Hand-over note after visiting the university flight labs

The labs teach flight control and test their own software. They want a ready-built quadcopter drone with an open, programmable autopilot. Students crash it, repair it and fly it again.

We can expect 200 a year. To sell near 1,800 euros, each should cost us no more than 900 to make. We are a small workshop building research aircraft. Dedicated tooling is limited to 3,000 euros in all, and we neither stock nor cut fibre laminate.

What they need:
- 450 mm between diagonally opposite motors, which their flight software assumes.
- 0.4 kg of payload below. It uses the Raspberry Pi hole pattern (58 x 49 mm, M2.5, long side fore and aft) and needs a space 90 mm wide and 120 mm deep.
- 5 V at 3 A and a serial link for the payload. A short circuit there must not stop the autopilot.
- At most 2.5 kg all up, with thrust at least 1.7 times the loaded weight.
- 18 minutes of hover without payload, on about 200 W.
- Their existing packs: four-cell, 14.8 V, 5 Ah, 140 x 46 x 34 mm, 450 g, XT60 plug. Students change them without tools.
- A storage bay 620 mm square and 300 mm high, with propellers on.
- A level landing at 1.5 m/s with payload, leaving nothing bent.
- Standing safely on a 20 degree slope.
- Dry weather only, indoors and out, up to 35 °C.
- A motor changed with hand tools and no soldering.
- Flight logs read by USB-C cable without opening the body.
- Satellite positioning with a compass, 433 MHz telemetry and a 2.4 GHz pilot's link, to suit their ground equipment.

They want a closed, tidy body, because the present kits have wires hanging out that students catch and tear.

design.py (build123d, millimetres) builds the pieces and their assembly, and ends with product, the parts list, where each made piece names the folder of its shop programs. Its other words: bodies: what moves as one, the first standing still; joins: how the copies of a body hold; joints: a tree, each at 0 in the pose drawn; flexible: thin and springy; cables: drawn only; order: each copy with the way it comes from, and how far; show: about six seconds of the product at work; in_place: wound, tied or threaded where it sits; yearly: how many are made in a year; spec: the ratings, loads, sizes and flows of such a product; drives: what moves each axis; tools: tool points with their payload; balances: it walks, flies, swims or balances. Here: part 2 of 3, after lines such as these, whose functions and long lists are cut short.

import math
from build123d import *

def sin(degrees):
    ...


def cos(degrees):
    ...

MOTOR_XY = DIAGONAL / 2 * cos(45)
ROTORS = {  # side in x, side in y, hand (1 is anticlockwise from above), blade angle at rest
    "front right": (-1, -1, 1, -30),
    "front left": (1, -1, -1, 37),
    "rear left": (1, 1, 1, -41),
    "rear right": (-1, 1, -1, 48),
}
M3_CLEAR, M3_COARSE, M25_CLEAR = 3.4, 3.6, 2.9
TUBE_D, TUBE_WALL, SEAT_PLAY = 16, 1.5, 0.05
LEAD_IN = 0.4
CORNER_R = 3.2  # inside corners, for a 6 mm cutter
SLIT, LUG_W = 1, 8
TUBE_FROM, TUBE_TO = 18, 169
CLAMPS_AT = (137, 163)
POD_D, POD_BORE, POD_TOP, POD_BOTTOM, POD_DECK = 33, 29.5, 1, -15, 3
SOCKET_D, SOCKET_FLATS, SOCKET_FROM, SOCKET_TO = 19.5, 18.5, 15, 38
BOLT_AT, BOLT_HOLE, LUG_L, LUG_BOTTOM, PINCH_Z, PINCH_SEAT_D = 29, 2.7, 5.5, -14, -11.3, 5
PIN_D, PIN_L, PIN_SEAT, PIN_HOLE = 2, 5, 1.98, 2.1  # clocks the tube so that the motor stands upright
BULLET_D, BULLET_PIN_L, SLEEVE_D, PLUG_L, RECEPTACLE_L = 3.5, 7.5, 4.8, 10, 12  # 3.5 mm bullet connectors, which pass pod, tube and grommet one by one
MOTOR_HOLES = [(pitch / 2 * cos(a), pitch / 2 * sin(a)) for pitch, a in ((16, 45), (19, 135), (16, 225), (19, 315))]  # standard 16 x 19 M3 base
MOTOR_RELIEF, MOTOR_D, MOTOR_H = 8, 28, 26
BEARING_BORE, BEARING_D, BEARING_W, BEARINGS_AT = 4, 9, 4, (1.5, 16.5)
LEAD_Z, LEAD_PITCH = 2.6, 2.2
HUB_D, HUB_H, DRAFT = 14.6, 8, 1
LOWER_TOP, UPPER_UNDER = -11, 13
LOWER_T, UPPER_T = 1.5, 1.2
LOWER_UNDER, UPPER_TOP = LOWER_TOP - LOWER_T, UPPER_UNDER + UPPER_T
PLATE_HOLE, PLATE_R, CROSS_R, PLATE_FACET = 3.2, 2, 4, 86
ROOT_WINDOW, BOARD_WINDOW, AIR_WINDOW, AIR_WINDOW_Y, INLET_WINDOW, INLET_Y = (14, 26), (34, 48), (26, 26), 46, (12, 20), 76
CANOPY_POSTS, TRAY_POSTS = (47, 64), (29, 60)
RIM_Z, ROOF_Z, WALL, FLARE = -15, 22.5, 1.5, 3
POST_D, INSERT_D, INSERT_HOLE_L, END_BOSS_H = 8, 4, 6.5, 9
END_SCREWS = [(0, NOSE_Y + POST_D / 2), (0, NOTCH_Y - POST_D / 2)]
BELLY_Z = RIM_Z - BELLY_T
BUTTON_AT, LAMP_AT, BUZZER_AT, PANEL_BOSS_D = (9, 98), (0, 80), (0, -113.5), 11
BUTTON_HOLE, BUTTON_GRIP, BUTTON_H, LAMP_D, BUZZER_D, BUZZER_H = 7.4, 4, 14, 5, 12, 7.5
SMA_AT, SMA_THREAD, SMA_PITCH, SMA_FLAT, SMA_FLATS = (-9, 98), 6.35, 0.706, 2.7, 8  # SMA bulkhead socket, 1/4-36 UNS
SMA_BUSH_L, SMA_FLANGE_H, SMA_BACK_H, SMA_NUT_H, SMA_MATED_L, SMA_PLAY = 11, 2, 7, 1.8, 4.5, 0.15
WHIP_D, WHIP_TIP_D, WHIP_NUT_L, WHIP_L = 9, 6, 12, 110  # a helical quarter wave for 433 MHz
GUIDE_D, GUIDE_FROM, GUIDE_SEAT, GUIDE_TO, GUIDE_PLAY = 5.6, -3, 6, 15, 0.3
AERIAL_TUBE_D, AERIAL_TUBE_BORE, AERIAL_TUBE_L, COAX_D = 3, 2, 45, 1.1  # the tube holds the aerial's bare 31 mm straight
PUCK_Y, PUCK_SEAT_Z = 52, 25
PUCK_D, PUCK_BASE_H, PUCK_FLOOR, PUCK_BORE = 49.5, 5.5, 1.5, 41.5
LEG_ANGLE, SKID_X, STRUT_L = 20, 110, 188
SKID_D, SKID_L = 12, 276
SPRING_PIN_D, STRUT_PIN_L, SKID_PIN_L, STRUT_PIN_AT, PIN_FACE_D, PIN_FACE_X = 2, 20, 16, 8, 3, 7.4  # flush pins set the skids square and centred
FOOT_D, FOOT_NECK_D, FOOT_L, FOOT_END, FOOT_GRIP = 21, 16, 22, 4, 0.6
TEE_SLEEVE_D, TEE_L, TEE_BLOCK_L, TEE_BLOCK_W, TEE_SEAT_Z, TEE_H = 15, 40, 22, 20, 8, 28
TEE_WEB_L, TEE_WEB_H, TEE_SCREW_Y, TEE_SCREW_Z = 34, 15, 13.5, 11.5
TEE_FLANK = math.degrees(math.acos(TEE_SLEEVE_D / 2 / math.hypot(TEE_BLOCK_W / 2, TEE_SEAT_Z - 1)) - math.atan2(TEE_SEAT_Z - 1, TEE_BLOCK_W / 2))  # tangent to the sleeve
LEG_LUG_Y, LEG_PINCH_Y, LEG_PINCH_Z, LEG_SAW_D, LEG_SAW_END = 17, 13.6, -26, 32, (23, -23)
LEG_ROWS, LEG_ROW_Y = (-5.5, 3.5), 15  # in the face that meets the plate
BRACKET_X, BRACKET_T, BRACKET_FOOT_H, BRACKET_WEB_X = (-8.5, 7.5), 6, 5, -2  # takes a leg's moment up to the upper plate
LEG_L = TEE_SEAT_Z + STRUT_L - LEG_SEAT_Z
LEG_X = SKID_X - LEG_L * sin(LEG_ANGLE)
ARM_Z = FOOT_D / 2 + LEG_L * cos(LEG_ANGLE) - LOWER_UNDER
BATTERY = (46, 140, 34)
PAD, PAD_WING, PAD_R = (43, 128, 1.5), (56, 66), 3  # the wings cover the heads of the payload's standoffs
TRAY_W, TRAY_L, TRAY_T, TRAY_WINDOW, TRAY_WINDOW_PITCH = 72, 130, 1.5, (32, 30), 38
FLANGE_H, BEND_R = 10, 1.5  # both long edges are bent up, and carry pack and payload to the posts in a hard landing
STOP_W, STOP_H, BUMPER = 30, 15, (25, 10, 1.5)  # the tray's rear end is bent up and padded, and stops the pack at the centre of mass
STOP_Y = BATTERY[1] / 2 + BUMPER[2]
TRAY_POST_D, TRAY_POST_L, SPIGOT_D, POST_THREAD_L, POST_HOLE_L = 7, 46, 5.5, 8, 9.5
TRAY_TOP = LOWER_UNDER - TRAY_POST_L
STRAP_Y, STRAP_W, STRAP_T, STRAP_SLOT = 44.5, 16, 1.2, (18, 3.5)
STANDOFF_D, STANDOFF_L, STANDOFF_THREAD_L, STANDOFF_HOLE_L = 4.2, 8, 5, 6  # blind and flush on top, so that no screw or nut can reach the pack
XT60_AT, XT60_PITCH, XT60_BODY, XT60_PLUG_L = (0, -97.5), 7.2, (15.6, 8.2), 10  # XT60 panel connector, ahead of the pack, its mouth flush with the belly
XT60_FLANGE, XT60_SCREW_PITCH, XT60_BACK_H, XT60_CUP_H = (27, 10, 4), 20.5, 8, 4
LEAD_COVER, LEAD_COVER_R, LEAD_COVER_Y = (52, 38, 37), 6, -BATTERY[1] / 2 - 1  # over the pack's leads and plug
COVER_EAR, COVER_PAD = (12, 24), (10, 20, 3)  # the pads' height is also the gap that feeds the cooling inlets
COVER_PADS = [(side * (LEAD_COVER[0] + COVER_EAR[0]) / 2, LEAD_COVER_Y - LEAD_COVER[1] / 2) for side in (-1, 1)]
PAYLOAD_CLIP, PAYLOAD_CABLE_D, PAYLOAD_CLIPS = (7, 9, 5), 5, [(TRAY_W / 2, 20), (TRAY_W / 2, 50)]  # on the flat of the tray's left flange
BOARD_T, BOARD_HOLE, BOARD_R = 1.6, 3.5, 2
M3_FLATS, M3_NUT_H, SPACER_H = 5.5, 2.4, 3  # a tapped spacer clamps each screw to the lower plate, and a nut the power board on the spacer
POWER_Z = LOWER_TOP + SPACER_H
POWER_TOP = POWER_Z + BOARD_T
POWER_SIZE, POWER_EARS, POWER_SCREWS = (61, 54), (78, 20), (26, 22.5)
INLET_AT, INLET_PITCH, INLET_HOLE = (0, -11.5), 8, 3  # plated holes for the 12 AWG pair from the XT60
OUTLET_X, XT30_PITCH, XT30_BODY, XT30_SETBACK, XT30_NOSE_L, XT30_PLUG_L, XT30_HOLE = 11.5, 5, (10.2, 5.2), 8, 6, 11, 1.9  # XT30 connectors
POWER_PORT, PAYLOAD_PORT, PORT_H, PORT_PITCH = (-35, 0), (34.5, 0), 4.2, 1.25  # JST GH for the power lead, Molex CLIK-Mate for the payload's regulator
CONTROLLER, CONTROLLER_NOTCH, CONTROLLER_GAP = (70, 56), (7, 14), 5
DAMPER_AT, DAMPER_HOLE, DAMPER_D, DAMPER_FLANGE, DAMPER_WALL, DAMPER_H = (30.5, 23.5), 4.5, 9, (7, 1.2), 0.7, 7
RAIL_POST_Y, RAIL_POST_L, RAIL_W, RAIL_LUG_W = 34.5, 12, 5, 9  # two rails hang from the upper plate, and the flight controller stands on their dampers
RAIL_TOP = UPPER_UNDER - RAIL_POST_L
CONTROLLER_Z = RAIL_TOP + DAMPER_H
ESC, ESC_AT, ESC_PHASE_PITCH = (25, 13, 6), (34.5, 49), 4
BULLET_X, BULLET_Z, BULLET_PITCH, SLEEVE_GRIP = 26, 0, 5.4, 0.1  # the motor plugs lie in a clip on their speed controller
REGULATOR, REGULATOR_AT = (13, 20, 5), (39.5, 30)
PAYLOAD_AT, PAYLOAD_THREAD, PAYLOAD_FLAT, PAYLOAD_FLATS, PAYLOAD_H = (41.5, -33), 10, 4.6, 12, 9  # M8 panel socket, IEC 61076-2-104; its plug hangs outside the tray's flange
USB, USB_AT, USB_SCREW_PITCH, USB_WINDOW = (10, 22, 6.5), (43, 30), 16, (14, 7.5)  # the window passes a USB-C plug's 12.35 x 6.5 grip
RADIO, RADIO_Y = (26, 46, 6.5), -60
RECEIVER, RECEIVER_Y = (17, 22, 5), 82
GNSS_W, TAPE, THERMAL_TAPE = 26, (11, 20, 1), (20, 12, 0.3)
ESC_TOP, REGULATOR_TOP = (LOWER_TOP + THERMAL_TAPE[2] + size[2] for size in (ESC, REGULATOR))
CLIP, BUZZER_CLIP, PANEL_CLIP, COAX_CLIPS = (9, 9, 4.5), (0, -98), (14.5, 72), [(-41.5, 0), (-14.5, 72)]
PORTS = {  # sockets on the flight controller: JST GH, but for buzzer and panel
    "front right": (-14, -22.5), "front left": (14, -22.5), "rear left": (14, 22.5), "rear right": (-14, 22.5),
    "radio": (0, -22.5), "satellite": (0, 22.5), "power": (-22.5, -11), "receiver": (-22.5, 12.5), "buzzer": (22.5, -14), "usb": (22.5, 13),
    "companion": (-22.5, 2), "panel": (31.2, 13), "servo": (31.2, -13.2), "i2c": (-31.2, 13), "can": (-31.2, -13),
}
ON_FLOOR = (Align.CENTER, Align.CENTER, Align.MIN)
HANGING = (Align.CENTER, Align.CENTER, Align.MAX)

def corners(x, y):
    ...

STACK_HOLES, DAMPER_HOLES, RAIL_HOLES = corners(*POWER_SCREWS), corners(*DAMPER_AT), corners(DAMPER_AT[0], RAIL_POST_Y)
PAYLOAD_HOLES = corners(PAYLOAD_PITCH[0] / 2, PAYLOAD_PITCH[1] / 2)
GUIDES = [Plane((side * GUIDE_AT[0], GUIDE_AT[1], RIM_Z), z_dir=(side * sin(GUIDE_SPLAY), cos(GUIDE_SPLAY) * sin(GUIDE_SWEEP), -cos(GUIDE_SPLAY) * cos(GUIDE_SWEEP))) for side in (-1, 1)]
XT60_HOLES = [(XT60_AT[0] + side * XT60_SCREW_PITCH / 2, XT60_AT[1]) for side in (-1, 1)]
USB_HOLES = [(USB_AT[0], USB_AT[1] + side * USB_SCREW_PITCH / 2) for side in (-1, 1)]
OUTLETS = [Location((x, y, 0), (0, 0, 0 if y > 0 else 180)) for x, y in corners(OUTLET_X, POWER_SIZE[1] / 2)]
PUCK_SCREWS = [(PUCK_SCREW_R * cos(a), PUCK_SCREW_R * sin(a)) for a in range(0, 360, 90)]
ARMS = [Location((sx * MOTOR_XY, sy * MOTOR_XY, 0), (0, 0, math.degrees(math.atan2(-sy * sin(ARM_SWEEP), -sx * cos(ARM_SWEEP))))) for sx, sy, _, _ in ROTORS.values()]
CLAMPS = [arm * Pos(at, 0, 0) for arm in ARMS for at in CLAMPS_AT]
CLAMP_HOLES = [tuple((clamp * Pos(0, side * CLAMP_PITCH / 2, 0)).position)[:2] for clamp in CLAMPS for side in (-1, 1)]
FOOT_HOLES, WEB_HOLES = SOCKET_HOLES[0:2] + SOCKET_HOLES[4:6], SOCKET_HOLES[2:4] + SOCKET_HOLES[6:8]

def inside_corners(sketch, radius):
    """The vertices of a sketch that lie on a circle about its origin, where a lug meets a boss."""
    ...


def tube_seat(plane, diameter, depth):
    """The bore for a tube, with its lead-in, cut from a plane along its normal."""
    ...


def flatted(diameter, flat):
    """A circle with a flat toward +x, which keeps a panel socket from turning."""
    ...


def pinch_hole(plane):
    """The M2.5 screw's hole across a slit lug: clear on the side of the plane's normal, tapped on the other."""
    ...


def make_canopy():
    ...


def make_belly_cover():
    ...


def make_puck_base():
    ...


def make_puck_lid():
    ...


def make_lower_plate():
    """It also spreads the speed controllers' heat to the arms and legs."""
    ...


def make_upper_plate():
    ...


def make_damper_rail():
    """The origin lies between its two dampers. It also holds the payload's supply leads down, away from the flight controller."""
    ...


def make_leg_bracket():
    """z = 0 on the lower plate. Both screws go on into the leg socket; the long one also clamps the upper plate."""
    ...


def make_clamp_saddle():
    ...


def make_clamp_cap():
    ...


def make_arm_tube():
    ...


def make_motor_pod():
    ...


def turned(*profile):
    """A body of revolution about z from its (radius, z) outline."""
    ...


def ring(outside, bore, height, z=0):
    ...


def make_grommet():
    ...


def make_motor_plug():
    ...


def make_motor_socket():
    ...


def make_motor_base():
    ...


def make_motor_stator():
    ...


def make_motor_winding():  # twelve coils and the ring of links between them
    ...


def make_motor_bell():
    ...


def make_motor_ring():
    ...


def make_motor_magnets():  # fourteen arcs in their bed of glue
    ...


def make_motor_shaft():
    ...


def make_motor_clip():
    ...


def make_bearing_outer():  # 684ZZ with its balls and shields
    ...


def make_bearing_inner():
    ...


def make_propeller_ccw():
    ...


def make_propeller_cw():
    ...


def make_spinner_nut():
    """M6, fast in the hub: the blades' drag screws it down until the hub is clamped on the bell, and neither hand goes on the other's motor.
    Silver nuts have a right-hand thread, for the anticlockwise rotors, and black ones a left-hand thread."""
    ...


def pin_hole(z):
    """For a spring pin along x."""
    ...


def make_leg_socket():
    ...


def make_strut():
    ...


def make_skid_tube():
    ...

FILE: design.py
def make_skid_tee():
    """Two screws close the slit on the strut. The skid is bedded in epoxy, which sets after they are tight. A pin goes through each tube."""
    with BuildPart() as tee:
        with BuildSketch(Plane.XZ):
            Circle(TEE_SLEEVE_D / 2)
        extrude(amount=TEE_L / 2, both=True)
        with BuildSketch(Plane.XZ) as web:
            Circle(TEE_SLEEVE_D / 2)
            Rectangle(LUG_W, TEE_WEB_H, align=(Align.CENTER, Align.MIN))
            fillet(inside_corners(web, TEE_SLEEVE_D / 2), CORNER_R)
        extrude(amount=TEE_WEB_L / 2, both=True)
        with BuildSketch(Plane.XZ):  # a flat-sided block where socket and sleeve meet
            Circle(TEE_SLEEVE_D / 2)
            x, z = TEE_SLEEVE_D / 2 * cos(TEE_FLANK), -TEE_SLEEVE_D / 2 * sin(TEE_FLANK)
            Polygon((-x, z), (x, z), (TEE_BLOCK_W / 2, TEE_SEAT_Z - 1), (TEE_BLOCK_W / 2, TEE_SEAT_Z), (-TEE_BLOCK_W / 2, TEE_SEAT_Z), (-TEE_BLOCK_W / 2, TEE_SEAT_Z - 1), align=None)
        extrude(amount=TEE_BLOCK_L / 2, both=True)
        with BuildSketch(Plane.XY.offset(TEE_SEAT_Z)) as ears:
            Circle(SOCKET_D / 2)
            Rectangle(LUG_W, TEE_WEB_L)
            fillet(inside_corners(ears, SOCKET_D / 2), CORNER_R)
        extrude(amount=TEE_WEB_H - TEE_SEAT_Z)
        with Locations((0, 0, TEE_SEAT_Z)):
            Cylinder(SOCKET_D / 2, TEE_H - TEE_SEAT_Z, align=ON_FLOOR)
        add(tube_seat(Plane((0, 0, TEE_H), z_dir=(0, 0, -1)), TUBE_D, TEE_H - TEE_SEAT_Z), mode=Mode.SUBTRACT)
        for end in (-1, 1):
            add(tube_seat(Plane((0, end * TEE_L / 2, 0), z_dir=(0, -end, 0)), SKID_D, TEE_L / 2), mode=Mode.SUBTRACT)
            add(pinch_hole(Plane((0, end * TEE_SCREW_Y, TEE_SCREW_Z), z_dir=(1, 0, 0))), mode=Mode.SUBTRACT)
        Box(SLIT, 2 * TEE_L, 2 * TEE_H, align=ON_FLOOR, mode=Mode.SUBTRACT)
        add([pin_hole(0), pin_hole(TEE_SEAT_Z + STRUT_PIN_AT)], mode=Mode.SUBTRACT)
        with BuildSketch(Plane.YZ.offset(PIN_FACE_X)):  # starts the drill square
            Circle(PIN_FACE_D / 2)
        extrude(amount=TEE_BLOCK_W / 2, mode=Mode.SUBTRACT)
    return tee.part


def make_foot():
    """z runs from the closed end to the mouth."""
    bore, r = (SKID_D - FOOT_GRIP) / 2, FOOT_D / 2
    with BuildPart() as foot:
        with BuildSketch(Plane.XZ) as section:
            Polygon((0, 0), (r, 0), (r, FOOT_END), (FOOT_NECK_D / 2, FOOT_L), (bore + LEAD_IN, FOOT_L), (bore, FOOT_L - LEAD_IN), (bore, FOOT_END), (0, FOOT_END), align=None)
            fillet([v for v in section.vertices() if v.X > r - 1e-4 and v.Y < 1e-4], 2)
            fillet([v for v in section.vertices() if abs(v.X - FOOT_NECK_D / 2) < 1e-4 and v.Y > FOOT_L - 1e-4], 1)
        revolve(axis=Axis.Z)
    return foot.part


# ---------------------------------------------------------------- battery and tray


def tray_blank(wide, stop_to):
    """The tray in the flat, that wide, with the stop's tab reaching to that y."""
    with BuildSketch() as flat:
        Rectangle(wide, TRAY_L)
        Rectangle(STOP_W, stop_to, align=(Align.CENTER, Align.MIN))
        fillet([v for v in flat.vertices() if abs(abs(v.X) - STOP_W / 2) < 1e-4 and abs(v.Y - TRAY_L / 2) < 1e-4], PLATE_R)
        with GridLocations(BATTERY[0] + STRAP_T, 2 * STRAP_Y, 2, 2):
            SlotOverall(*STRAP_SLOT, rotation=90, mode=Mode.SUBTRACT)
        with GridLocations(0, TRAY_WINDOW_PITCH, 1, 3):
            RectangleRounded(*TRAY_WINDOW, 6, mode=Mode.SUBTRACT)
    return flat.sketch


def upstand(start, high):
    """The section of an edge that is bent up from start, to that height over the underside."""
    outer = TRAY_T + BEND_R
    with BuildSketch(mode=Mode.PRIVATE) as section:
        with Locations((start, outer)):
            Circle(outer)
            Circle(BEND_R, mode=Mode.SUBTRACT)
            Rectangle(2 * outer, 2 * outer, align=(Align.MIN, Align.MAX), mode=Mode.INTERSECT)
        with Locations((start + BEND_R, outer)):
            Rectangle(TRAY_T, high - outer, align=(Align.MIN, Align.MIN))
    return section.sketch


def make_battery_tray():
    floor_x = TRAY_W / 2 - TRAY_T - BEND_R
    blank, flange, stop = tray_blank(2 * floor_x, STOP_Y - BEND_R), upstand(floor_x, FLANGE_H), upstand(STOP_Y - BEND_R, TRAY_T + STOP_H)
    with BuildPart() as tray:
        extrude(blank, amount=TRAY_T)
        for turn in (0, 180):
            extrude(Plane.XZ.rotated((0, 0, turn)) * flange, amount=TRAY_L / 2, both=True)
        fillet(tray.edges().filter_by(Axis.X).group_by(Axis.Z)[-1], PLATE_R)
        extrude(Plane.YZ * stop, amount=STOP_W / 2, both=True)
        fillet(tray.edges().filter_by(Axis.Y).group_by(Axis.Z)[-1], PLATE_R)
        for places, d in ((corners(*TRAY_POSTS), M3_CLEAR), (PAYLOAD_HOLES, STANDOFF_D)):
            with Locations(*places):
                Hole(d / 2)
    return tray.part


def make_payload_standoff():
    """z = 0 on its closed head, flush with the tray's top. It holds the payload clear of straps and screw heads, and the load draws the head into the sheet."""
    r, thread, core = STANDOFF_D / 2, 2.5 / 2, 2.05 / 2  # M2.5; the hexagon that sinks into the sheet and the groove that the sheet flows into are left out
    hole = [(thread, 0), (thread, STANDOFF_THREAD_L), (core, STANDOFF_THREAD_L), (core, STANDOFF_HOLE_L), (0, STANDOFF_HOLE_L)]
    return turned((0, 0), (r, 0), (r, -STANDOFF_L), *[(x, depth - STANDOFF_L) for x, depth in hole])


def make_tray_post():
    """Its spigot seats on the lower plate and its shoulder traps the belly cover. z = 0 at the plate."""
    r, spigot, shoulder = TRAY_POST_D / 2, SPIGOT_D / 2, BELLY_Z - LOWER_UNDER
    hole = [(0, POST_HOLE_L + 0.75), (1.25, POST_HOLE_L), (1.25, POST_THREAD_L), (1.5, POST_THREAD_L), (1.5, 0)]
    return turned(*[(x, depth - TRAY_POST_L) for x, depth in hole], (r - 0.3, -TRAY_POST_L), (r, 0.3 - TRAY_POST_L), (r, shoulder), (spigot, shoulder), (spigot, -0.3), (spigot - 0.3, 0),
                  *[(x, -depth) for x, depth in reversed(hole)])


def block(size, radius=0):
    with BuildPart() as body:
        Box(*size, align=ON_FLOOR)
        if radius:
            fillet(body.edges().filter_by(Axis.Z), radius)
    return body.part


def make_lead_cover():
    """z = 0 under its floor, y = 0 at its open rear end, which the pack closes."""
    wide, long, high = LEAD_COVER
    outside = block((wide, 2 * long, high), LEAD_COVER_R)
    room = Pos(0, 0, WALL) * block((wide - 2 * WALL, 2 * (long - WALL), high), LEAD_COVER_R - WALL)
    with BuildPart() as cover:
        add(outside)
        with Locations((0, -long / 2, high - WALL)):  # ears for the pads
            Box(wide + 2 * COVER_EAR[0], COVER_EAR[1], WALL, align=ON_FLOOR)
        add(room, mode=Mode.SUBTRACT)
        Box(2 * wide, 2 * long, 4 * high, align=(Align.CENTER, Align.MAX, Align.CENTER), mode=Mode.INTERSECT)
    return cover.part


def make_payload_clip():
    """z = 0 on the tray's flange. The cable is pressed in through a mouth narrower than itself."""
    with BuildPart() as clip:
        Box(*PAYLOAD_CLIP, align=ON_FLOOR)
        with Locations((0, 0, PAYLOAD_CABLE_D / 2 + 1)):
            Cylinder(PAYLOAD_CABLE_D / 2, 2 * PAYLOAD_CLIP[1], rotation=(90, 0, 0), mode=Mode.SUBTRACT)
    return clip.part


def make_grip_pad():
    with BuildPart() as pad:
        with BuildSketch() as flat:
            Rectangle(*PAD[:2])
            Rectangle(*PAD_WING)
            fillet(flat.vertices(), PAD_R)
        extrude(amount=PAD[2])
    return pad.part


def make_battery():
    with BuildPart() as pack:
        Box(*BATTERY, align=ON_FLOOR)
        fillet(pack.edges().filter_by(Axis.Y), 3)
    return pack.part


def make_strap():
    """Round the battery and through the tray's slots. z = 0 under the tray."""
    high = TRAY_T + PAD[2] + BATTERY[2]
    with BuildPart() as strap:
        with BuildSketch(Plane.XZ) as loop:
            with Locations((0, high / 2)):
                RectangleRounded(BATTERY[0] + 2 * STRAP_T, high + 2 * STRAP_T, 1 + STRAP_T)
                RectangleRounded(BATTERY[0], high, 1, mode=Mode.SUBTRACT)
        extrude(amount=STRAP_W / 2, both=True)
    return strap.part


def keyed_outline(size, less, cut):
    """An XT connector: the two cut corners at -x key it, and mark its minus pole."""
    x, y, cut = size[0] / 2 - less, size[1] / 2 - less, cut - less / 2
    return [(x, -y), (x, y), (cut - x, y), (-x, y - cut), (-x, cut - y), (cut - x, -y)]


def make_battery_socket():
    """z = 0 on the lower plate, which takes the force of plugging."""
    mouth = BELLY_Z - LOWER_TOP
    with BuildPart() as socket:
        with BuildSketch():
            SlotOverall(*XT60_FLANGE[:2])
            with GridLocations(XT60_SCREW_PITCH, 0, 2, 1):
                Circle(2.5 / 2, mode=Mode.SUBTRACT)  # M2.5
        extrude(amount=XT60_FLANGE[2])
        with BuildSketch(Plane.XY.offset(mouth)):
            Polygon(*keyed_outline(XT60_BODY, 0, 2.5), align=None)
        extrude(amount=XT60_BACK_H - mouth)
        with BuildSketch(Plane.XY.offset(mouth)):
            Polygon(*keyed_outline(XT60_BODY, 0.8, 2.5), align=None)
        extrude(amount=7.5, mode=Mode.SUBTRACT)
        with Locations((0, 0, mouth + 1)):
            with GridLocations(XT60_PITCH, 0, 2, 1):
                Cylinder(3.5 / 2, XT60_BACK_H + XT60_CUP_H - mouth - 1, align=ON_FLOOR)
    return socket.part


def make_battery_plug():
    with BuildPart() as plug:
        with BuildSketch():
            Polygon(*keyed_outline(XT60_BODY, 0, 2.5), align=None)
        extrude(amount=-XT60_PLUG_L)
        with BuildSketch():
            Polygon(*keyed_outline(XT60_BODY, 0.85, 2.5), align=None)
        extrude(amount=7)
        with GridLocations(XT60_PITCH, 0, 2, 1):
            Cylinder(3.5 / 2, 7, align=ON_FLOOR, mode=Mode.SUBTRACT)
    return plug.part


# ---------------------------------------------------------------- electronics

XT30_FACE = Plane.XZ.shift_origin((0, 0, XT30_BODY[1] / 2))


def make_outlet_socket():
    """The origin lies on the board's edge; the nose points to +y."""
    with BuildPart() as socket:
        Box(XT30_BODY[0], XT30_SETBACK / 2, XT30_BODY[1], align=(Align.CENTER, Align.MAX, Align.MIN))
        with BuildSketch(XT30_FACE):
            Polygon(*keyed_outline(XT30_BODY, 0.65, 1.5), align=None)
            with GridLocations(XT30_PITCH, 0, 2, 1):
                Circle(1, mode=Mode.SUBTRACT)
        extrude(amount=-XT30_NOSE_L)
        with BuildSketch(XT30_FACE):
            with GridLocations(XT30_PITCH, 0, 2, 1):
                Circle(0.7)
        extrude(amount=XT30_SETBACK)
        with Locations((0, -XT30_SETBACK, -BOARD_T - 1)):
            with GridLocations(XT30_PITCH, 0, 2, 1):
                Cylinder(XT30_HOLE / 2 - 0.1, BOARD_T + 2 + XT30_BODY[1] / 2, align=ON_FLOOR)
    return socket.part


def make_outlet_plug():
    with BuildPart() as plug:
        with BuildSketch(XT30_FACE):
            Polygon(*keyed_outline(XT30_BODY, 0, 1.5), align=None)
        extrude(amount=-XT30_PLUG_L)
        with BuildSketch(XT30_FACE):
            Polygon(*keyed_outline(XT30_BODY, 0.6, 1.5), align=None)
            with GridLocations(XT30_PITCH, 0, 2, 1):
                Circle(1, mode=Mode.SUBTRACT)
        extrude(amount=-XT30_NOSE_L, mode=Mode.SUBTRACT)
    return plug.part


def make_power_board():
    with BuildPart() as board:
        with BuildSketch() as flat:
            Rectangle(*POWER_SIZE)
            Rectangle(*POWER_EARS)
            fillet(flat.vertices(), BOARD_R)
            with Locations(*STACK_HOLES):
                Circle(BOARD_HOLE / 2, mode=Mode.SUBTRACT)
            with Locations(INLET_AT):
                with GridLocations(INLET_PITCH, 0, 2, 1):
                    Circle(INLET_HOLE / 2, mode=Mode.SUBTRACT)
            with Locations(*[outlet * Pos(0, -XT30_SETBACK) for outlet in OUTLETS]):
                with GridLocations(XT30_PITCH, 0, 2, 1):
                    Circle(XT30_HOLE / 2, mode=Mode.SUBTRACT)
        extrude(amount=BOARD_T)
    return board.part


def make_flight_controller():
    with BuildPart() as board:
        with BuildSketch() as flat:
            Rectangle(*CONTROLLER)
            with Locations((-CONTROLLER[0] / 2, 0)):  # the power and receiver leads come up here
                Rectangle(*CONTROLLER_NOTCH, align=(Align.MIN, Align.CENTER), mode=Mode.SUBTRACT)
            fillet(flat.vertices(), BOARD_R)
            with Locations(*DAMPER_HOLES):
                Circle(DAMPER_HOLE / 2, mode=Mode.SUBTRACT)
        extrude(amount=BOARD_T)
    return board.part


def make_damper():
    """A hollow ball of about 0.5 N/mm, buttoned into board (z = 0) and rail. On four, the 26 g board rings at 45 Hz and feels a quarter of the rotors' 100 Hz.
    A landing squeezes it; after 5.6 mm it closes on itself, while the board is still 1 mm above the power board's capacitors."""
    r, neck, flange, lip = DAMPER_D / 2, DAMPER_HOLE / 2, DAMPER_FLANGE[0] / 2, DAMPER_FLANGE[1]
    bore, low, high = neck - DAMPER_WALL, -BOARD_T, DAMPER_H + UPPER_T
    with BuildPart() as damper:
        with BuildSketch(Plane.XZ):
            with BuildLine():
                Polyline((flange, 0), (neck, 0), (neck, low), (flange, low), (neck, low - lip), (bore, low - lip), (bore, DAMPER_WALL), (flange - DAMPER_WALL / 2, DAMPER_WALL))
                ThreePointArc((flange - DAMPER_WALL / 2, DAMPER_WALL), (r - DAMPER_WALL, DAMPER_H / 2), (flange - DAMPER_WALL / 2, DAMPER_H - DAMPER_WALL))
                Polyline((flange - DAMPER_WALL / 2, DAMPER_H - DAMPER_WALL), (bore, DAMPER_H - DAMPER_WALL), (bore, high + lip), (neck, high + lip), (flange, high), (neck, high), (neck, DAMPER_H), (flange, DAMPER_H))
                ThreePointArc((flange, DAMPER_H), (r, DAMPER_H / 2), (flange, 0))
            make_face()
        revolve(axis=Axis.Z)
    return damper.part


def make_payload_socket():
    """z = 0 on the lower plate; the mouth faces down."""
    r, mouth = PAYLOAD_THREAD / 2, -8
    with BuildPart() as socket:
        with BuildSketch():
            Circle(r)
            with Locations((PAYLOAD_FLAT, 0)):
                Rectangle(r, 2 * r, align=(Align.MIN, Align.CENTER), mode=Mode.SUBTRACT)
        extrude(amount=mouth)
        with BuildSketch():
            RegularPolygon(PAYLOAD_FLATS / 2, 6, major_radius=False)
        extrude(amount=3)
        Cylinder(4, PAYLOAD_H, align=ON_FLOOR)
        with BuildSketch(Plane.XY.offset(mouth)):
            Circle(8 / 2)
            Circle(2.7, mode=Mode.SUBTRACT)
            with Locations((-1.7, -0.5), (-1.1, 1.4), (1.1, 1.4), (1.7, -0.5)):
                Circle(0.5)
        extrude(amount=6, mode=Mode.SUBTRACT)
    return socket.part


def make_usb_socket():
    """z = 0 under the upper plate; the mouth faces +x."""
    with BuildPart() as socket:
        Box(*USB, align=HANGING)
        fillet(socket.edges().filter_by(Axis.Z), 1)
        with GridLocations(0, USB_SCREW_PITCH, 1, 2):
            Cylinder(2.5 / 2, 5, align=HANGING, mode=Mode.SUBTRACT)  # M2.5
        with BuildSketch(Plane.YZ.offset(USB[0] / 2)):
            with Locations((0, -USB[2] / 2)):
                SlotOverall(8.4, 2.6)  # USB Type-C receptacle
                Rectangle(6.7, 0.7, mode=Mode.SUBTRACT)
        extrude(amount=-6.2, mode=Mode.SUBTRACT)
    return socket.part


def make_aerial_socket():
    """z = 0 on its boss in the belly cover; the mouth faces down."""
    bush = flatted(SMA_THREAD, SMA_FLAT)
    with BuildPart() as socket:
        extrude(bush, amount=-SMA_BUSH_L)
        with BuildSketch():
            RegularPolygon(SMA_FLATS / 2, 6, major_radius=False)
        extrude(amount=SMA_FLANGE_H)
        Cylinder(2, SMA_BACK_H, align=ON_FLOOR)  # crimp sleeve
        with Locations((0, 0, -SMA_BUSH_L)):
            Cylinder(4.6 / 2, 1.9, align=ON_FLOOR, mode=Mode.SUBTRACT)
    return socket.part


def make_whip_aerial():
    """z = 0 at the mouth of its coupling nut."""
    r, tip, thread = WHIP_D / 2, WHIP_TIP_D / 2, SMA_THREAD / 2
    with BuildPart() as whip:
        with BuildSketch(Plane.XZ) as section:
            Polygon((0, -SMA_MATED_L), (thread, -SMA_MATED_L), (thread, 0), (r, 0), (r, -WHIP_NUT_L), (r - 0.5, -WHIP_NUT_L - 1), (tip, -WHIP_L), (0, -WHIP_L), align=None)
            fillet([v for v in section.vertices() if abs(v.X - tip) < 1e-4], tip - 0.5)
        revolve(axis=Axis.Z)
    return whip.part


def make_aerial_tube():
    r, bore = AERIAL_TUBE_D / 2, AERIAL_TUBE_BORE / 2
    return turned((bore, 0), (r, 0), (r, AERIAL_TUBE_L - LEAD_IN), (r - LEAD_IN, AERIAL_TUBE_L), (0, AERIAL_TUBE_L), (0, AERIAL_TUBE_L - 1), (bore, AERIAL_TUBE_L - 1))


def make_speed_controller():
    with BuildPart() as esc:
        Box(*ESC, align=ON_FLOOR)
        fillet(esc.edges().filter_by(Axis.X), 1)
    return esc.part


def make_satellite_module():
    with BuildPart() as module:
        Box(GNSS_W, GNSS_W, 3, align=ON_FLOOR)
        with BuildSketch(Plane.XY.offset(3)):  # ceramic patch
            RectangleRounded(GNSS_W - 1, GNSS_W - 1, 3)
        extrude(amount=4)
    return module.part


def make_cable_clip():
    with BuildPart() as clip:
        Box(*CLIP, align=ON_FLOOR)
        with Locations((0, 0, 1)):
            Box(CLIP[0] - 3, CLIP[1], CLIP[2] - 2, align=ON_FLOOR, mode=Mode.SUBTRACT)
            Box(1, CLIP[1], CLIP[2], align=ON_FLOOR, mode=Mode.SUBTRACT)  # the wires are pushed in here
    return clip.part


def make_plug_clip():
    """z = 0 on the sleeves' axes. Each wire is laid in through a slit, and its sleeve drawn into the bore."""
    wide, base = 2 * BULLET_PITCH + SLEEVE_D, ESC_TOP - BULLET_Z
    with BuildPart() as clip:
        with Locations((0, 0, base)):
            Box(CLIP[0], wide + 2, SLEEVE_D / 2 + 1 - base, align=ON_FLOOR)
        with BuildSketch(Plane.YZ):
            with GridLocations(BULLET_PITCH, 0, 3, 1):
                Circle((SLEEVE_D - SLEEVE_GRIP) / 2)
                Rectangle(2, SLEEVE_D, align=(Align.CENTER, Align.MIN))
        extrude(amount=CLIP[0], both=True, mode=Mode.SUBTRACT)
    return clip.part


def make_buzzer():
    with BuildPart() as buzzer:
        Cylinder(BUZZER_D / 2, BUZZER_H, align=ON_FLOOR)
        Cylinder(1, 1, align=ON_FLOOR, mode=Mode.SUBTRACT)
    return buzzer.part


def make_button():
    return turned((0, -BUTTON_H), (4.75, -BUTTON_H), (4.75, -BUTTON_GRIP), (3.5, -BUTTON_GRIP), (3.5, 3), (2, 3), (2, 8), (0, 8))


def make_lamp():
    with BuildPart() as lamp:
        Cylinder(LAMP_D / 2, 8.6, align=ON_FLOOR)
        fillet(lamp.edges().sort_by(Axis.Z)[-1], LAMP_D / 2 - 0.1)
        Cylinder(2.9, 1, align=ON_FLOOR)
        Box(3, 0.5, 4, align=HANGING)
    return lamp.part


# ---------------------------------------------------------------- standard parts


def screw(d, length, head, key):
    """head: its outline as (radius, z), from the bearing face upward."""
    top = head[-1][1]
    body = turned((0, -length), (0.38 * d, -length), (d / 2, 0.12 * d - length), (d / 2, 0), *head, (0, top))
    with BuildPart() as part:
        add(body)
        with BuildSketch(Plane.XY.offset(top)):
            RegularPolygon(key / 2, 6, major_radius=False)
        extrude(amount=-0.55 * top, mode=Mode.SUBTRACT)
    return part.part


def button_screw(length):
    return screw(3, length, [(2.85, 0), (2.85, 0.3), (2.5, 0.85), (1.9, 1.35), (1.25, 1.65)], 2)


def cap_screw(d, length):
    r = d / 2 + (1.25 if d == 3 else 1)
    return screw(d, length, [(r, 0), (r, 0.9 * d), (r - 0.1 * d, d)], d - 0.5)


def make_puck_screw():
    body = turned((0, -9.5), (0.2, -9.5), (1.1, -7.75), (1.1, 0), (2.1, 0), (2.1, 1), (1.4, 1.8), (0, 1.8))
    with BuildPart() as part:
        add(body)
        with BuildSketch(Plane.XY.offset(1.8)):
            Rectangle(2, 0.5)
            Rectangle(0.5, 2)
        extrude(amount=-1, mode=Mode.SUBTRACT)
    return part.part


def hexagon_nut(d, flats, height, collar=0):
    with BuildPart() as nut:
        with BuildSketch():
            RegularPolygon(flats / 2, 6, major_radius=False)
        extrude(amount=height)
        if collar:
            Cylinder(flats / 2 - 0.2, height + collar, align=ON_FLOOR)
        Hole(d / 2)
    return nut.part


def make_spring_pin(length):
    """Its axis is x, its middle at the origin."""
    with BuildPart() as pin:
        with BuildSketch(Plane.YZ):
            Circle(SPRING_PIN_D / 2)
            Circle(SPRING_PIN_D / 2 - 0.4, mode=Mode.SUBTRACT)
            Rectangle(SPRING_PIN_D, 0.2, align=(Align.MIN, Align.CENTER), mode=Mode.SUBTRACT)
        extrude(amount=length / 2, both=True)
    return pin.part


def make_pin():
    r = PIN_D / 2
    return turned((0, 0), (r - 0.2, 0), (r, 0.2), (r, PIN_L - 0.2), (r - 0.2, PIN_L), (0, PIN_L))


# ---------------------------------------------------------------- places

FRAME = Pos(0, 0, ARM_Z)
DOWN, ALONG_X, ALONG_Y, AGAINST_Y = Rot(180, 0, 0), Rot(0, 90, 0), Rot(-90, 0, 0), Rot(90, 0, 0)
PODS = [FRAME * arm for arm in ARMS]
MOTORS = [pod * Pos(0, 0, POD_TOP) for pod in PODS]
SHAFTS = [FRAME * Location((sx * MOTOR_XY, sy * MOTOR_XY, POD_TOP), (0, 0, angle)) for sx, sy, _, angle in ROTORS.values()]
CCW, CW = SHAFTS[0::2], SHAFTS[1::2]
SOCKETS = [FRAME * Rot(0, 0, turn) * Location((LEG_X, 0, LOWER_UNDER), (0, -LEG_ANGLE, 0)) for turn in (0, 180)]
TEES = [socket * Pos(0, 0, -LEG_L) for socket in SOCKETS]
PUCK = FRAME * Pos(0, PUCK_Y, PUCK_SEAT_Z)
BATTERY_Z = TRAY_TOP + PAD[2]
BRACKETS = [FRAME * Rot(0, 0, turn) * Pos(LEG_X, y, LOWER_TOP) for turn in (0, 180) for y in (-LEG_ROW_Y, LEG_ROW_Y)]
BULLETS = [FRAME * Location((sx * BULLET_X, sy * (ESC_AT[1] + lane * BULLET_PITCH), BULLET_Z), (0, sx * 90, 0)) for sx, sy, _, _ in ROTORS.values() for lane in (-1, 0, 1)]


def at(points, z, turn=Rot(0, 0, 0)):
    """Places in the centre frame."""
    return [FRAME * Pos(x, y, z) * turn for x, y in points]


if __name__ == "__main__":
    canopy, belly_cover, puck_base, puck_lid = make_canopy(), make_belly_cover(), make_puck_base(), make_puck_lid()
    lower_plate, upper_plate, saddle, cap, leg_bracket, pin = make_lower_plate(), make_upper_plate(), make_clamp_saddle(), make_clamp_cap(), make_leg_bracket(), make_pin()
    arm_tube, pod, grommet = make_arm_tube(), make_motor_pod(), make_grommet()
    motor_plug, motor_socket, plug_clip, cable_clip = make_motor_plug(), make_motor_socket(), make_plug_clip(), make_cable_clip()
    motor_base, stator, winding, bell, flux_ring = make_motor_base(), make_motor_stator(), make_motor_winding(), make_motor_bell(), make_motor_ring()
    magnets, shaft, clip, bearing_outer, bearing_inner = make_motor_magnets(), make_motor_shaft(), make_motor_clip(), make_bearing_outer(), make_bearing_inner()
    propeller_ccw, propeller_cw, spinner_nut = make_propeller_ccw(), make_propeller_cw(), make_spinner_nut()
    leg_socket, strut, skid_tee, skid_tube, foot = make_leg_socket(), make_strut(), make_skid_tee(), make_skid_tube(), make_foot()
    tray, tray_post, grip_pad, bumper, battery, strap = make_battery_tray(), make_tray_post(), make_grip_pad(), block(BUMPER, 2), make_battery(), make_strap()
    battery_socket, battery_plug, power_board, flight_controller = make_battery_socket(), make_battery_plug(), make_power_board(), make_flight_controller()
    damper, standoff, speed_controller, tape, thermal_tape = make_damper(), make_payload_standoff(), make_speed_controller(), block(TAPE), block(THERMAL_TAPE)
    damper_rail, rail_post, board_spacer, board_nut = make_damper_rail(), *[hexagon_nut(3, M3_FLATS, high) for high in (RAIL_POST_L, SPACER_H, M3_NUT_H)]
    aerial_socket, aerial_nut, whip_aerial, aerial_tube = make_aerial_socket(), hexagon_nut(SMA_THREAD, SMA_FLATS, SMA_NUT_H), make_whip_aerial(), make_aerial_tube()
    outlet_socket, outlet_plug, regulator, usb_socket = make_outlet_socket(), make_outlet_plug(), block(REGULATOR, 1), make_usb_socket()
    lead_cover, cover_pad, payload_clip = make_lead_cover(), block(COVER_PAD), make_payload_clip()
    payload_socket, payload_nut, strut_pin, skid_pin = make_payload_socket(), hexagon_nut(PAYLOAD_THREAD, PAYLOAD_FLATS, 2), make_spring_pin(STRUT_PIN_L), make_spring_pin(SKID_PIN_L)
    m3x12, m3x32, socket_screw = button_screw(12), button_screw(32), cap_screw(2.5, 5)
    radio, receiver, satellite_module, buzzer, button, lamp = block(RADIO, 2), block(RECEIVER, 1), make_satellite_module(), make_buzzer(), make_button(), make_lamp()
    m3x6, m3x10, m3x20, end_screw, puck_screw = button_screw(6), button_screw(10), button_screw(20), cap_screw(3, 6), make_puck_screw()
    pinch_screw, cross_bolt, lock_nut, button_nut, insert = cap_screw(2.5, 8), cap_screw(2.5, 22), hexagon_nut(2.5, 5, 2, 0.75), hexagon_nut(7, 10, 1.8), ring(INSERT_D, 3, 4, -4)

    assembly = Compound(children=[
        FRAME * Pos(0, 0, LOWER_UNDER) * lower_plate,  # Lower plate-1
        FRAME * Pos(0, 0, UPPER_UNDER) * upper_plate,  # Upper plate-1

        *[FRAME * place * saddle for place in CLAMPS],  # Clamp saddle
        *[FRAME * place * cap for place in CLAMPS],  # Clamp cap
        *[FRAME * place * Pos(0, 0, LOWER_TOP) * pin for place in CLAMPS[1::2]],  # Clocking pin
        *[place * m3x6 for place in at(CLAMP_HOLES, LOWER_UNDER, DOWN)],  # Saddle screw, thread lock
        *[place * m3x20 for place in at(CLAMP_HOLES, UPPER_TOP)],  # Clamp screw, thread lock
        *[place * leg_bracket for place in BRACKETS],  # Leg bracket
        *[place * m3x12 for place in at(FOOT_HOLES, LOWER_TOP + BRACKET_FOOT_H)],  # Bracket screw, thread lock
        *[place * m3x32 for place in at(WEB_HOLES, UPPER_TOP)],  # Leg screw, thread lock
        *[place * m3x6 for place in at(corners(*TRAY_POSTS), LOWER_TOP) + at(corners(*TRAY_POSTS), TRAY_TOP - TRAY_T, DOWN)],  # Frame screw, thread lock
        FRAME * canopy,  # Canopy-1
        FRAME * belly_cover,  # Belly cover-1
        *[place * insert for place in at(corners(*CANOPY_POSTS), LOWER_TOP, DOWN) + at(END_SCREWS, RIM_Z, DOWN)],  # Canopy insert
        *[place * m3x10 for place in at(corners(*CANOPY_POSTS), BELLY_Z, DOWN)],  # Canopy screw, thread lock
        *[place * end_screw for place in at(END_SCREWS, BELLY_Z, DOWN)],  # End screw, thread lock
        PUCK * puck_base,  # Puck base-1
        PUCK * puck_lid,  # Puck lid-1
        PUCK * Pos(0, 0, PUCK_FLOOR + TAPE[2]) * satellite_module,  # Satellite module-1
        *[PUCK * Pos(x, y, ROOF_Z - PUCK_SEAT_Z) * DOWN * puck_screw for x, y in PUCK_SCREWS],  # Puck screw
        *[place * arm_tube for place in PODS],  # Arm tube
        *[place * pod for place in PODS],  # Motor pod
        *[place * Pos(TUBE_TO, 0, 0) * ALONG_X * grommet for place in PODS],  # Grommet
        *[place * motor_plug for place in BULLETS],  # Motor plug
        *[place * motor_socket for place in BULLETS],  # Motor socket
        *[place * Pos(BOLT_AT, SOCKET_FLATS / 2, 0) * ALONG_Y * cross_bolt for place in PODS],  # Cross bolt
        *[place * Pos(BOLT_AT, -SOCKET_FLATS / 2, 0) * AGAINST_Y * lock_nut for place in PODS],  # Lock nut
        *[place * Pos(BOLT_AT, LUG_W / 2, PINCH_Z) * ALONG_Y * pinch_screw for place in PODS],  # Pinch screw, thread lock
        *[place * Pos(x, y, -POD_DECK) * DOWN * m3x6 for place in MOTORS for x, y in MOTOR_HOLES],  # Motor screw, thread lock
        *[place * motor_base for place in MOTORS],  # Motor base
        *[place * stator for place in MOTORS],  # Motor stator
        *[place * winding for place in MOTORS],  # Motor winding
        *[place * Pos(0, 0, z) * bearing_outer for place in MOTORS for z in BEARINGS_AT],  # Motor bearing outer ring
        *[place * Pos(0, 0, z) * bearing_inner for place in SHAFTS for z in BEARINGS_AT],  # Motor bearing inner ring
        *[place * bell for place in SHAFTS],  # Motor bell
        *[place * flux_ring for place in SHAFTS],  # Motor flux ring
        *[place * magnets for place in SHAFTS],  # Motor magnets
        *[place * clip for place in SHAFTS],  # Motor clip
        *[place * shaft for place in CCW],  # Motor shaft RH
        *[place * shaft for place in CW],  # Motor shaft LH
        *[place * Pos(0, 0, MOTOR_H) * propeller_ccw for place in CCW],  # Propeller CCW
        *[place * Pos(0, 0, MOTOR_H) * propeller_cw for place in CW],  # Propeller CW
        *[place * Pos(0, 0, MOTOR_H + HUB_H) * spinner_nut for place in CCW],  # Spinner nut RH
        *[place * Pos(0, 0, MOTOR_H + HUB_H) * spinner_nut for place in CW],  # Spinner nut LH
        *[place * leg_socket for place in SOCKETS],  # Leg socket
        *[place * Pos(LUG_W / 2, LEG_PINCH_Y, LEG_PINCH_Z) * ALONG_X * pinch_screw for place in SOCKETS],  # Pinch screw, thread lock
        *[place * Pos(0, 0, TEE_SEAT_Z) * strut for place in TEES],  # Strut
        *[place * skid_tee for place in TEES],  # Skid tee
        *[place * Pos(LUG_W / 2, y, TEE_SCREW_Z) * ALONG_X * pinch_screw for place in TEES for y in (-TEE_SCREW_Y, TEE_SCREW_Y)],  # Pinch screw, thread lock
        *[place * ALONG_Y * skid_tube for place in TEES],  # Skid tube
        *[place * Pos(0, 0, TEE_SEAT_Z + z) * strut_pin for place in TEES for z in (STRUT_PIN_AT, STRUT_L - STRUT_PIN_AT)],  # Strut spring pin
        *[place * skid_pin for place in TEES],  # Skid spring pin
        *[place * turn * Pos(0, 0, -SKID_L / 2 - FOOT_END) * foot for place in TEES for turn in (ALONG_Y, AGAINST_Y)],  # Foot
        *[place * tray_post for place in at(corners(*TRAY_POSTS), LOWER_UNDER)],  # Tray post
        FRAME * Pos(0, 0, TRAY_TOP - TRAY_T) * tray,  # Battery tray-1
        *[place * standoff for place in at(PAYLOAD_HOLES, TRAY_TOP)],  # Payload standoff
        FRAME * Pos(0, 0, TRAY_TOP) * grip_pad,  # Grip pad-1
        FRAME * Pos(0, STOP_Y, TRAY_TOP + STOP_H - BUMPER[1] / 2 - 1) * AGAINST_Y * bumper,  # Bumper-1
        FRAME * Pos(0, 0, BATTERY_Z) * battery,  # Battery-1
        *[place * strap for place in at([(0, -STRAP_Y), (0, STRAP_Y)], TRAY_TOP - TRAY_T)],  # Battery strap
        FRAME * Pos(*XT60_AT, LOWER_TOP) * battery_socket,  # Battery socket-1
        FRAME * Pos(*XT60_AT, BELLY_Z) * battery_plug,  # Battery plug-1
        FRAME * Pos(0, LEAD_COVER_Y, BELLY_Z - COVER_PAD[2] - LEAD_COVER[2]) * lead_cover,  # Lead cover-1
        *[place * cover_pad for place in at(COVER_PADS, BELLY_Z - COVER_PAD[2])],  # Cover pad
        *[place * payload_clip for place in at(PAYLOAD_CLIPS, TRAY_TOP - TRAY_T + FLANGE_H - PAYLOAD_CLIP[0] / 2, ALONG_X)],  # Payload clip
        FRAME * Pos(*USB_AT, UPPER_UNDER) * usb_socket,  # USB socket-1
        *[place * socket_screw for place in at(XT60_HOLES, LOWER_UNDER, DOWN) + at(USB_HOLES, UPPER_TOP)],  # Socket screw, nylon patch
        FRAME * Pos(*PAYLOAD_AT, LOWER_TOP) * payload_socket,  # Payload socket-1
        FRAME * Pos(*PAYLOAD_AT, LOWER_UNDER) * DOWN * payload_nut,  # Payload socket nut-1
        *[place * m3x10 for place in at(STACK_HOLES, LOWER_UNDER, DOWN)],  # Board screw, thread lock
        *[place * board_spacer for place in at(STACK_HOLES, LOWER_TOP)],  # Board spacer
        FRAME * Pos(0, 0, POWER_Z) * power_board,  # Power board-1
        *[place * board_nut for place in at(STACK_HOLES, POWER_TOP)],  # Board nut, thread lock
        *[FRAME * Pos(0, 0, POWER_TOP) * place * outlet_socket for place in OUTLETS],  # Outlet socket
        *[FRAME * Pos(0, 0, POWER_TOP) * place * outlet_plug for place in OUTLETS],  # Outlet plug
        FRAME * Pos(0, 0, CONTROLLER_Z) * flight_controller,  # Flight controller-1
        *[place * damper for place in at(DAMPER_HOLES, CONTROLLER_Z, DOWN)],  # Damper
        *[FRAME * Rot(0, 0, turn) * Pos(0, DAMPER_AT[1], RAIL_TOP - UPPER_T) * damper_rail for turn in (0, 180)],  # Damper rail
        *[place * rail_post for place in at(RAIL_HOLES, RAIL_TOP)],  # Rail post
        *[place * m3x6 for place in at(RAIL_HOLES, UPPER_TOP) + at(RAIL_HOLES, RAIL_TOP - UPPER_T, DOWN)],  # Rail screw, thread lock
        *[place * tape for place in at([(0, RECEIVER_Y), (0, RADIO_Y)], UPPER_TOP) + [PUCK * Pos(0, 3, PUCK_FLOOR) * Rot(0, 0, 90)]],  # Foam tape
        *[place * thermal_tape for place in at(corners(*ESC_AT), LOWER_TOP) + at([REGULATOR_AT], LOWER_TOP, Rot(0, 0, 90))],  # Thermal tape
        *[place * speed_controller for place in at(corners(*ESC_AT), LOWER_TOP + THERMAL_TAPE[2])],  # Speed controller
        *[place * plug_clip for place in at(corners(BULLET_X + CLIP[0] / 2, ESC_AT[1]), BULLET_Z)],  # Plug clip
        FRAME * Pos(*REGULATOR_AT, LOWER_TOP + THERMAL_TAPE[2]) * regulator,  # Payload regulator-1
        FRAME * Pos(0, RECEIVER_Y, UPPER_TOP + TAPE[2]) * receiver,  # Receiver-1
        FRAME * Pos(0, RADIO_Y, UPPER_TOP + TAPE[2]) * radio,  # Telemetry radio-1
        *[place * cable_clip for place in at([BUZZER_CLIP, PANEL_CLIP, *COAX_CLIPS], UPPER_TOP)],  # Cable clip
        FRAME * Pos(*SMA_AT, LOWER_UNDER) * aerial_socket,  # Aerial socket-1
        FRAME * Pos(*SMA_AT, BELLY_Z) * DOWN * aerial_nut,  # Aerial socket nut-1
        FRAME * Pos(*SMA_AT, LOWER_UNDER - SMA_BUSH_L + SMA_MATED_L) * whip_aerial,  # Whip aerial-1
        *[FRAME * guide.offset(GUIDE_SEAT).location * aerial_tube for guide in GUIDES],  # Aerial tube
        FRAME * Pos(*BUZZER_AT, RIM_Z) * buzzer,  # Buzzer-1
        FRAME * Pos(*BUTTON_AT, LOWER_UNDER - BUTTON_GRIP) * DOWN * button,  # Safety button-1
        FRAME * Pos(*BUTTON_AT, BELLY_Z) * DOWN * button_nut,  # Button nut-1
        FRAME * Pos(*LAMP_AT, LOWER_UNDER + 1) * DOWN * lamp,  # Status lamp-1
    ])

# ---------------------------------------------------------------- product

ALLOY, HARD_ALLOY = "aluminium 6061-T6", "aluminium 7075-T6"
MATT, ANODISED, SHELL = "#353535 anodised", "#262622 anodised", "#28282b paint"
MOTOR = "brushless outrunner motor 2212, 920 rpm/V, 14.8 V, 15 A, sensorless"
PROPELLER_CCW, PROPELLER_CW = (f"self-tightening propeller 9450, 9.4 x 5 inch, balanced, {hand}" for hand in ("anticlockwise, M6 right-hand", "clockwise, M6 left-hand"))
SADDLE_SCREW, CLAMP_SCREW, FRAME_SCREW, PINCH_SCREW, MOTOR_SCREW, BRACKET_SCREW, LEG_SCREW, BOARD_SCREW, RAIL_SCREW, CANOPY_SCREW, END_SCREW = (
    f"{use} screw, thread lock" for use in ("Saddle", "Clamp", "Frame", "Pinch", "Motor", "Bracket", "Leg", "Board", "Rail", "Canopy", "End"))
BOARD_NUT = "Board nut, thread lock"
SOCKET_SCREW = "Socket screw, nylon patch"  # liquid thread lock would crack the USB socket's ABS
UP, UNDER = [0, 0, 1], [0, 0, -1]


def copies(name, *numbers):
    """copies("Pin", 4) are Pin-1 to Pin-4; copies("Pin", 3, 4) are Pin-3 and Pin-4."""
    first, last = numbers if len(numbers) == 2 else (1, numbers[0])
    return [f"{name}-{k}" for k in range(first, last + 1)]


def made(folder, material, finish, *threads):
    return {"folder": folder, "material": material, "finish": finish, **({"threads": list(threads)} if threads else {})}


def bought(name, material, finish, grams, *threads):
    return {"bought": name, "material": material, "finish": finish, "grams": grams, **({"threads": list(threads)} if threads else {})}


def thread(d, pitch, start, end, male=False, **more):
    return {"male": male, "d": d, "pitch": pitch, "from": list(start), "to": list(end), **more}


def way(place, direction):
    """A direction given in a piece's own axes."""
    return list((place * Pos(*direction)).position - place.position)


def put(names, come_from, travel=30):
    return {"put": [names] if isinstance(names, str) else names, "from": come_from, "travel": travel}


def handed(name, k, words):
    """The copy of a handed piece on rotor k (1 to 4)."""
    return f"{name} {words[(k - 1) % 2]}-{(k + 1) // 2}"


def motor_fixed(k):
    return [f"Motor base-{k}", f"Motor stator-{k}", f"Motor winding-{k}", *copies("Motor bearing outer ring", 2 * k - 1, 2 * k)]


def motor_turning(k):
    return [f"Motor bell-{k}", f"Motor flux ring-{k}", f"Motor magnets-{k}", f"Motor clip-{k}", handed("Motor shaft", k, ("RH", "LH")), *copies("Motor bearing inner ring", 2 * k - 1, 2 * k)]


def arm_steps(k):
    inward, side = way(PODS[k - 1], (1, 0, 0)), way(PODS[k - 1], (0, 1, 0))
    return {"group": f"arm {k}", "steps": [
        {"put": [f"Motor pod-{k}"]}, put(motor_fixed(k) + motor_turning(k), UP), put(copies(MOTOR_SCREW, 4 * k - 3, 4 * k), UNDER), put(f"Arm tube-{k}", inward),
        put(f"Cross bolt-{k}", side), put(f"Lock nut-{k}", [-v for v in side]), put(f"{PINCH_SCREW}-{k}", side), put(f"Grommet-{k}", inward)]}


def leg_steps(k):
    tee = TEES[k - 1]
    across, along, up = (way(tee, axis) for axis in ((1, 0, 0), (0, 1, 0), (0, 0, 1)))
    return {"group": f"leg {k}", "steps": [
        {"put": [f"Skid tee-{k}"]}, put(f"Skid tube-{k}", along, 170), put(f"Strut-{k}", up), put(f"Leg socket-{k}", up),
        put([f"Skid spring pin-{k}", *copies("Strut spring pin", 2 * k - 1, 2 * k)], across), put([f"{PINCH_SCREW}-{4 + k}", *copies(PINCH_SCREW, 5 + 2 * k, 6 + 2 * k)], across),
        put(f"Foot-{2 * k - 1}", way(tee, (0, -1, 0))), put(f"Foot-{2 * k}", along)]}


def plug_steps(k):
    """The speed controller's supply plug, and the motor's three plugs."""
    sx, sy, _, _ = list(ROTORS.values())[k - 1]
    return [{"put": [f"Outlet plug-{k}"], "path": [[0, sy * (XT30_NOSE_L + 1), 0], [0, 0, 40]]}, put(f"Plug clip-{k}", UP), put(copies("Motor socket", 3 * k - 2, 3 * k), [-sx, 0, 0], 15),
            {"put": copies("Motor plug", 3 * k - 2, 3 * k), "path": [[-sx * (BULLET_PIN_L + 1), 0, 0], [0, 0, 40]]}]


def cable(d, colour, *points):
    """points: (x, y, z, direction) in the centre frame."""
    return {"d": d, "finish": f"{colour} rubber", "through": [["frame", [x, y, ARM_Z + z], list(heading)] for x, y, z, heading in points]}


PORT_Z, POWER_PORT_Z, OVER = CONTROLLER_Z + BOARD_T + PORT_H, POWER_TOP + PORT_H, UPPER_TOP + 2.5
ARCH_Z, UNDER_RAIL = PORT_Z + 4, RAIL_TOP - UPPER_T - 2.6
RADIO_Z, RECEIVER_Z = (UPPER_TOP + TAPE[2] + size[2] / 2 for size in (RADIO, RECEIVER))
PAIR = (("red", PORT_PITCH / 2), ("black", -PORT_PITCH / 2))


def phase_wires(k):
    """The motor's three 20 AWG leads, over the cross bolt and through tube and grommet to their plugs; three more from the sockets to the speed controller."""
    arm, (sx, sy, _, _) = ARMS[k], list(ROTORS.values())[k]
    high, tail = POD_TOP + LEAD_Z, BULLET_X + RECEPTACLE_L

    def point(x, y, z):
        return (*(arm * Pos(x, y, z)).position, way(arm, (1, 0, 0)))

    wires = []
    for lane in (-1, 0, 1):
        side, y = lane * sx * sy * LEAD_PITCH, ESC_AT[1] + lane * BULLET_PITCH
        bend_x = sx * (7.5 + lane * LEAD_PITCH)
        wires += [cable(1.8, "black", point(11.7, side, high), point(BOLT_AT, side, high), point(CLAMPS_AT[0], side, BULLET_Z), point(TUBE_TO, side, BULLET_Z),
                        (bend_x, sy * (65 - lane), BULLET_Z, (0, -sy, 0)), (bend_x, sy * (57.5 + 3 * lane), BULLET_Z, (0, -sy, 0)), (sx * (BULLET_X - PLUG_L), sy * y, BULLET_Z, (sx, 0, 0))),
                  cable(1.8, "black", (sx * tail, sy * y, BULLET_Z, (sx, 0, 0)), (sx * (tail + BULLET_Z - ESC_TOP), sy * (ESC_AT[1] + lane * ESC_PHASE_PITCH), ESC_TOP, UNDER))]
    return wires


def controller_leads(name):
    """16 AWG supply pair to its XT30 plug, and the signal pair to the flight controller."""
    (sx, sy, _, _), (x, y) = ROTORS[name], PORTS[name]
    plug_y, plug_z, end, edge = POWER_SIZE[1] / 2 + XT30_PLUG_L, POWER_TOP + XT30_BODY[1] / 2, ESC_AT[0] - ESC[0] / 2, CONTROLLER[1] / 2 + CONTROLLER_GAP / 2
    supply = [cable(2.4, colour, (sx * OUTLET_X + sy * pole, sy * plug_y, plug_z, (0, sy, 0)), (sx * end, sy * (ESC_AT[1] - sx * sy * pole), ESC_TOP - 2, (sx, 0, 0)))
              for colour, pole in (("red", XT30_PITCH / 2), ("black", -XT30_PITCH / 2))]
    return supply + [cable(1.2, "white", *loop_over(x, y, 0, sy), (x + 2 * sx, sy * edge, CONTROLLER_Z - 1, UNDER), (sx * (end - 0.5), sy * 35, -1, (sx * 0.5, sy, -1)),
                           (sx * (end + 3), sy * (ESC_AT[1] - ESC[1] / 2), ESC_TOP - 2, (0, sy, 0)))]


def loop_over(x, y, dx, dy, r=4):
    """Out of a socket on the flight controller, over its edge and down."""
    return [(x, y, PORT_Z, UP), (x + r * dx, y + r * dy, PORT_Z + r, (dx, dy, 0)), (x + 2 * r * dx, y + 2 * r * dy, PORT_Z, UNDER)]


def battery_leads(colour, side):
    """12 AWG: from the pack's front end in a loop into its plug, and from the socket's cup along the centre line to the power board. side: 1 is plus."""
    x, y, front, low = XT60_AT[0] + side * XT60_PITCH / 2, XT60_AT[1], -BATTERY[1] / 2, POWER_TOP + 2.2
    plug_z, lane = BELLY_Z - XT60_PLUG_L, side * 2.2
    return [cable(4.2, colour, (side * 18, front, plug_z - 22, (0, -1, 0)), (side * 13, y + 13, plug_z - 19, (-side * 0.6, -1, 0.4)), (x, y, plug_z, UP)),
            cable(4.2, colour, (x, y, LOWER_TOP + XT60_BACK_H + XT60_CUP_H / 2, (0, 1, 0)), (lane, -INLET_Y, low, (0, 1, 0)), (lane, -POWER_SIZE[1] / 2 + 3, low, (0, 1, 0)),
                  (INLET_AT[0] + side * INLET_PITCH / 2, INLET_AT[1], low, (0, 1, 0)))]


def payload_leads():
    """Power board to regulator, regulator to payload socket under both damper rails, and the serial lead from the flight controller."""
    (x, y), (socket_x, socket_y), top = PORTS["companion"], PAYLOAD_AT, LOWER_TOP + PAYLOAD_H
    gap_y, outer, inner = -(CONTROLLER[1] + CONTROLLER_GAP) / 2, LEG_X + BRACKET_WEB_X - 2, DAMPER_AT[0]
    leads = [cable(1.2, "green", (x, y, PORT_Z, UP), (x + 5, y - 2, ARCH_Z + 1, (1, -0.5, 0)), (13, -15, ARCH_Z + 1, (1, -0.7, 0)), (18.5, -26, ARCH_Z - 2, (0.1, -1, -0.8)),
                   (21, gap_y, CONTROLLER_Z + 2, (0.5, 0, -1)), (DAMPER_AT[0], gap_y, CONTROLLER_Z - 2, (1, 0, -0.1)), (socket_x, socket_y - 1.5, top, UNDER))]
    for colour, side in PAIR:
        leads += [cable(1.2, colour, (PAYLOAD_PORT[0] + side, PAYLOAD_PORT[1] - side, POWER_PORT_Z, UP), (outer + 2 + side, 4, POWER_PORT_Z + 3.6, (0, 1, 0)),
                        (outer + side, LEG_ROW_Y - BRACKET_T / 2, UNDER_RAIL + 2, (0, 1, -0.5)), (outer + side, 18, UNDER_RAIL, (0, 1, -0.1)), (REGULATOR_AT[0] + side, REGULATOR_AT[1] - 4, REGULATOR_TOP, (0.5, 1, -1))),
                  cable(1.4, colour, (REGULATOR_AT[0] - 2 + 1.2 * side, REGULATOR_AT[1] + 4, REGULATOR_TOP, (-0.3, -1, 1)), (inner + 2.5 + 1.2 * side, DAMPER_AT[1], UNDER_RAIL, (-0.3, -1, 0)),
                        (inner + 1.2 * side, 8, UNDER_RAIL, (0, -1, 0)), (inner + 1.2 * side, -8, UNDER_RAIL, (0, -1, 0)), (inner + 4 + 1.2 * side, -21, UNDER_RAIL, (0.5, -1, 0)),
                        (socket_x - 3 + 1.2 * side, socket_y + 6, top + 3.5, (0.7, -1, 0.4)), (socket_x + 2 * side, socket_y + 1, top, UNDER))]
    return leads
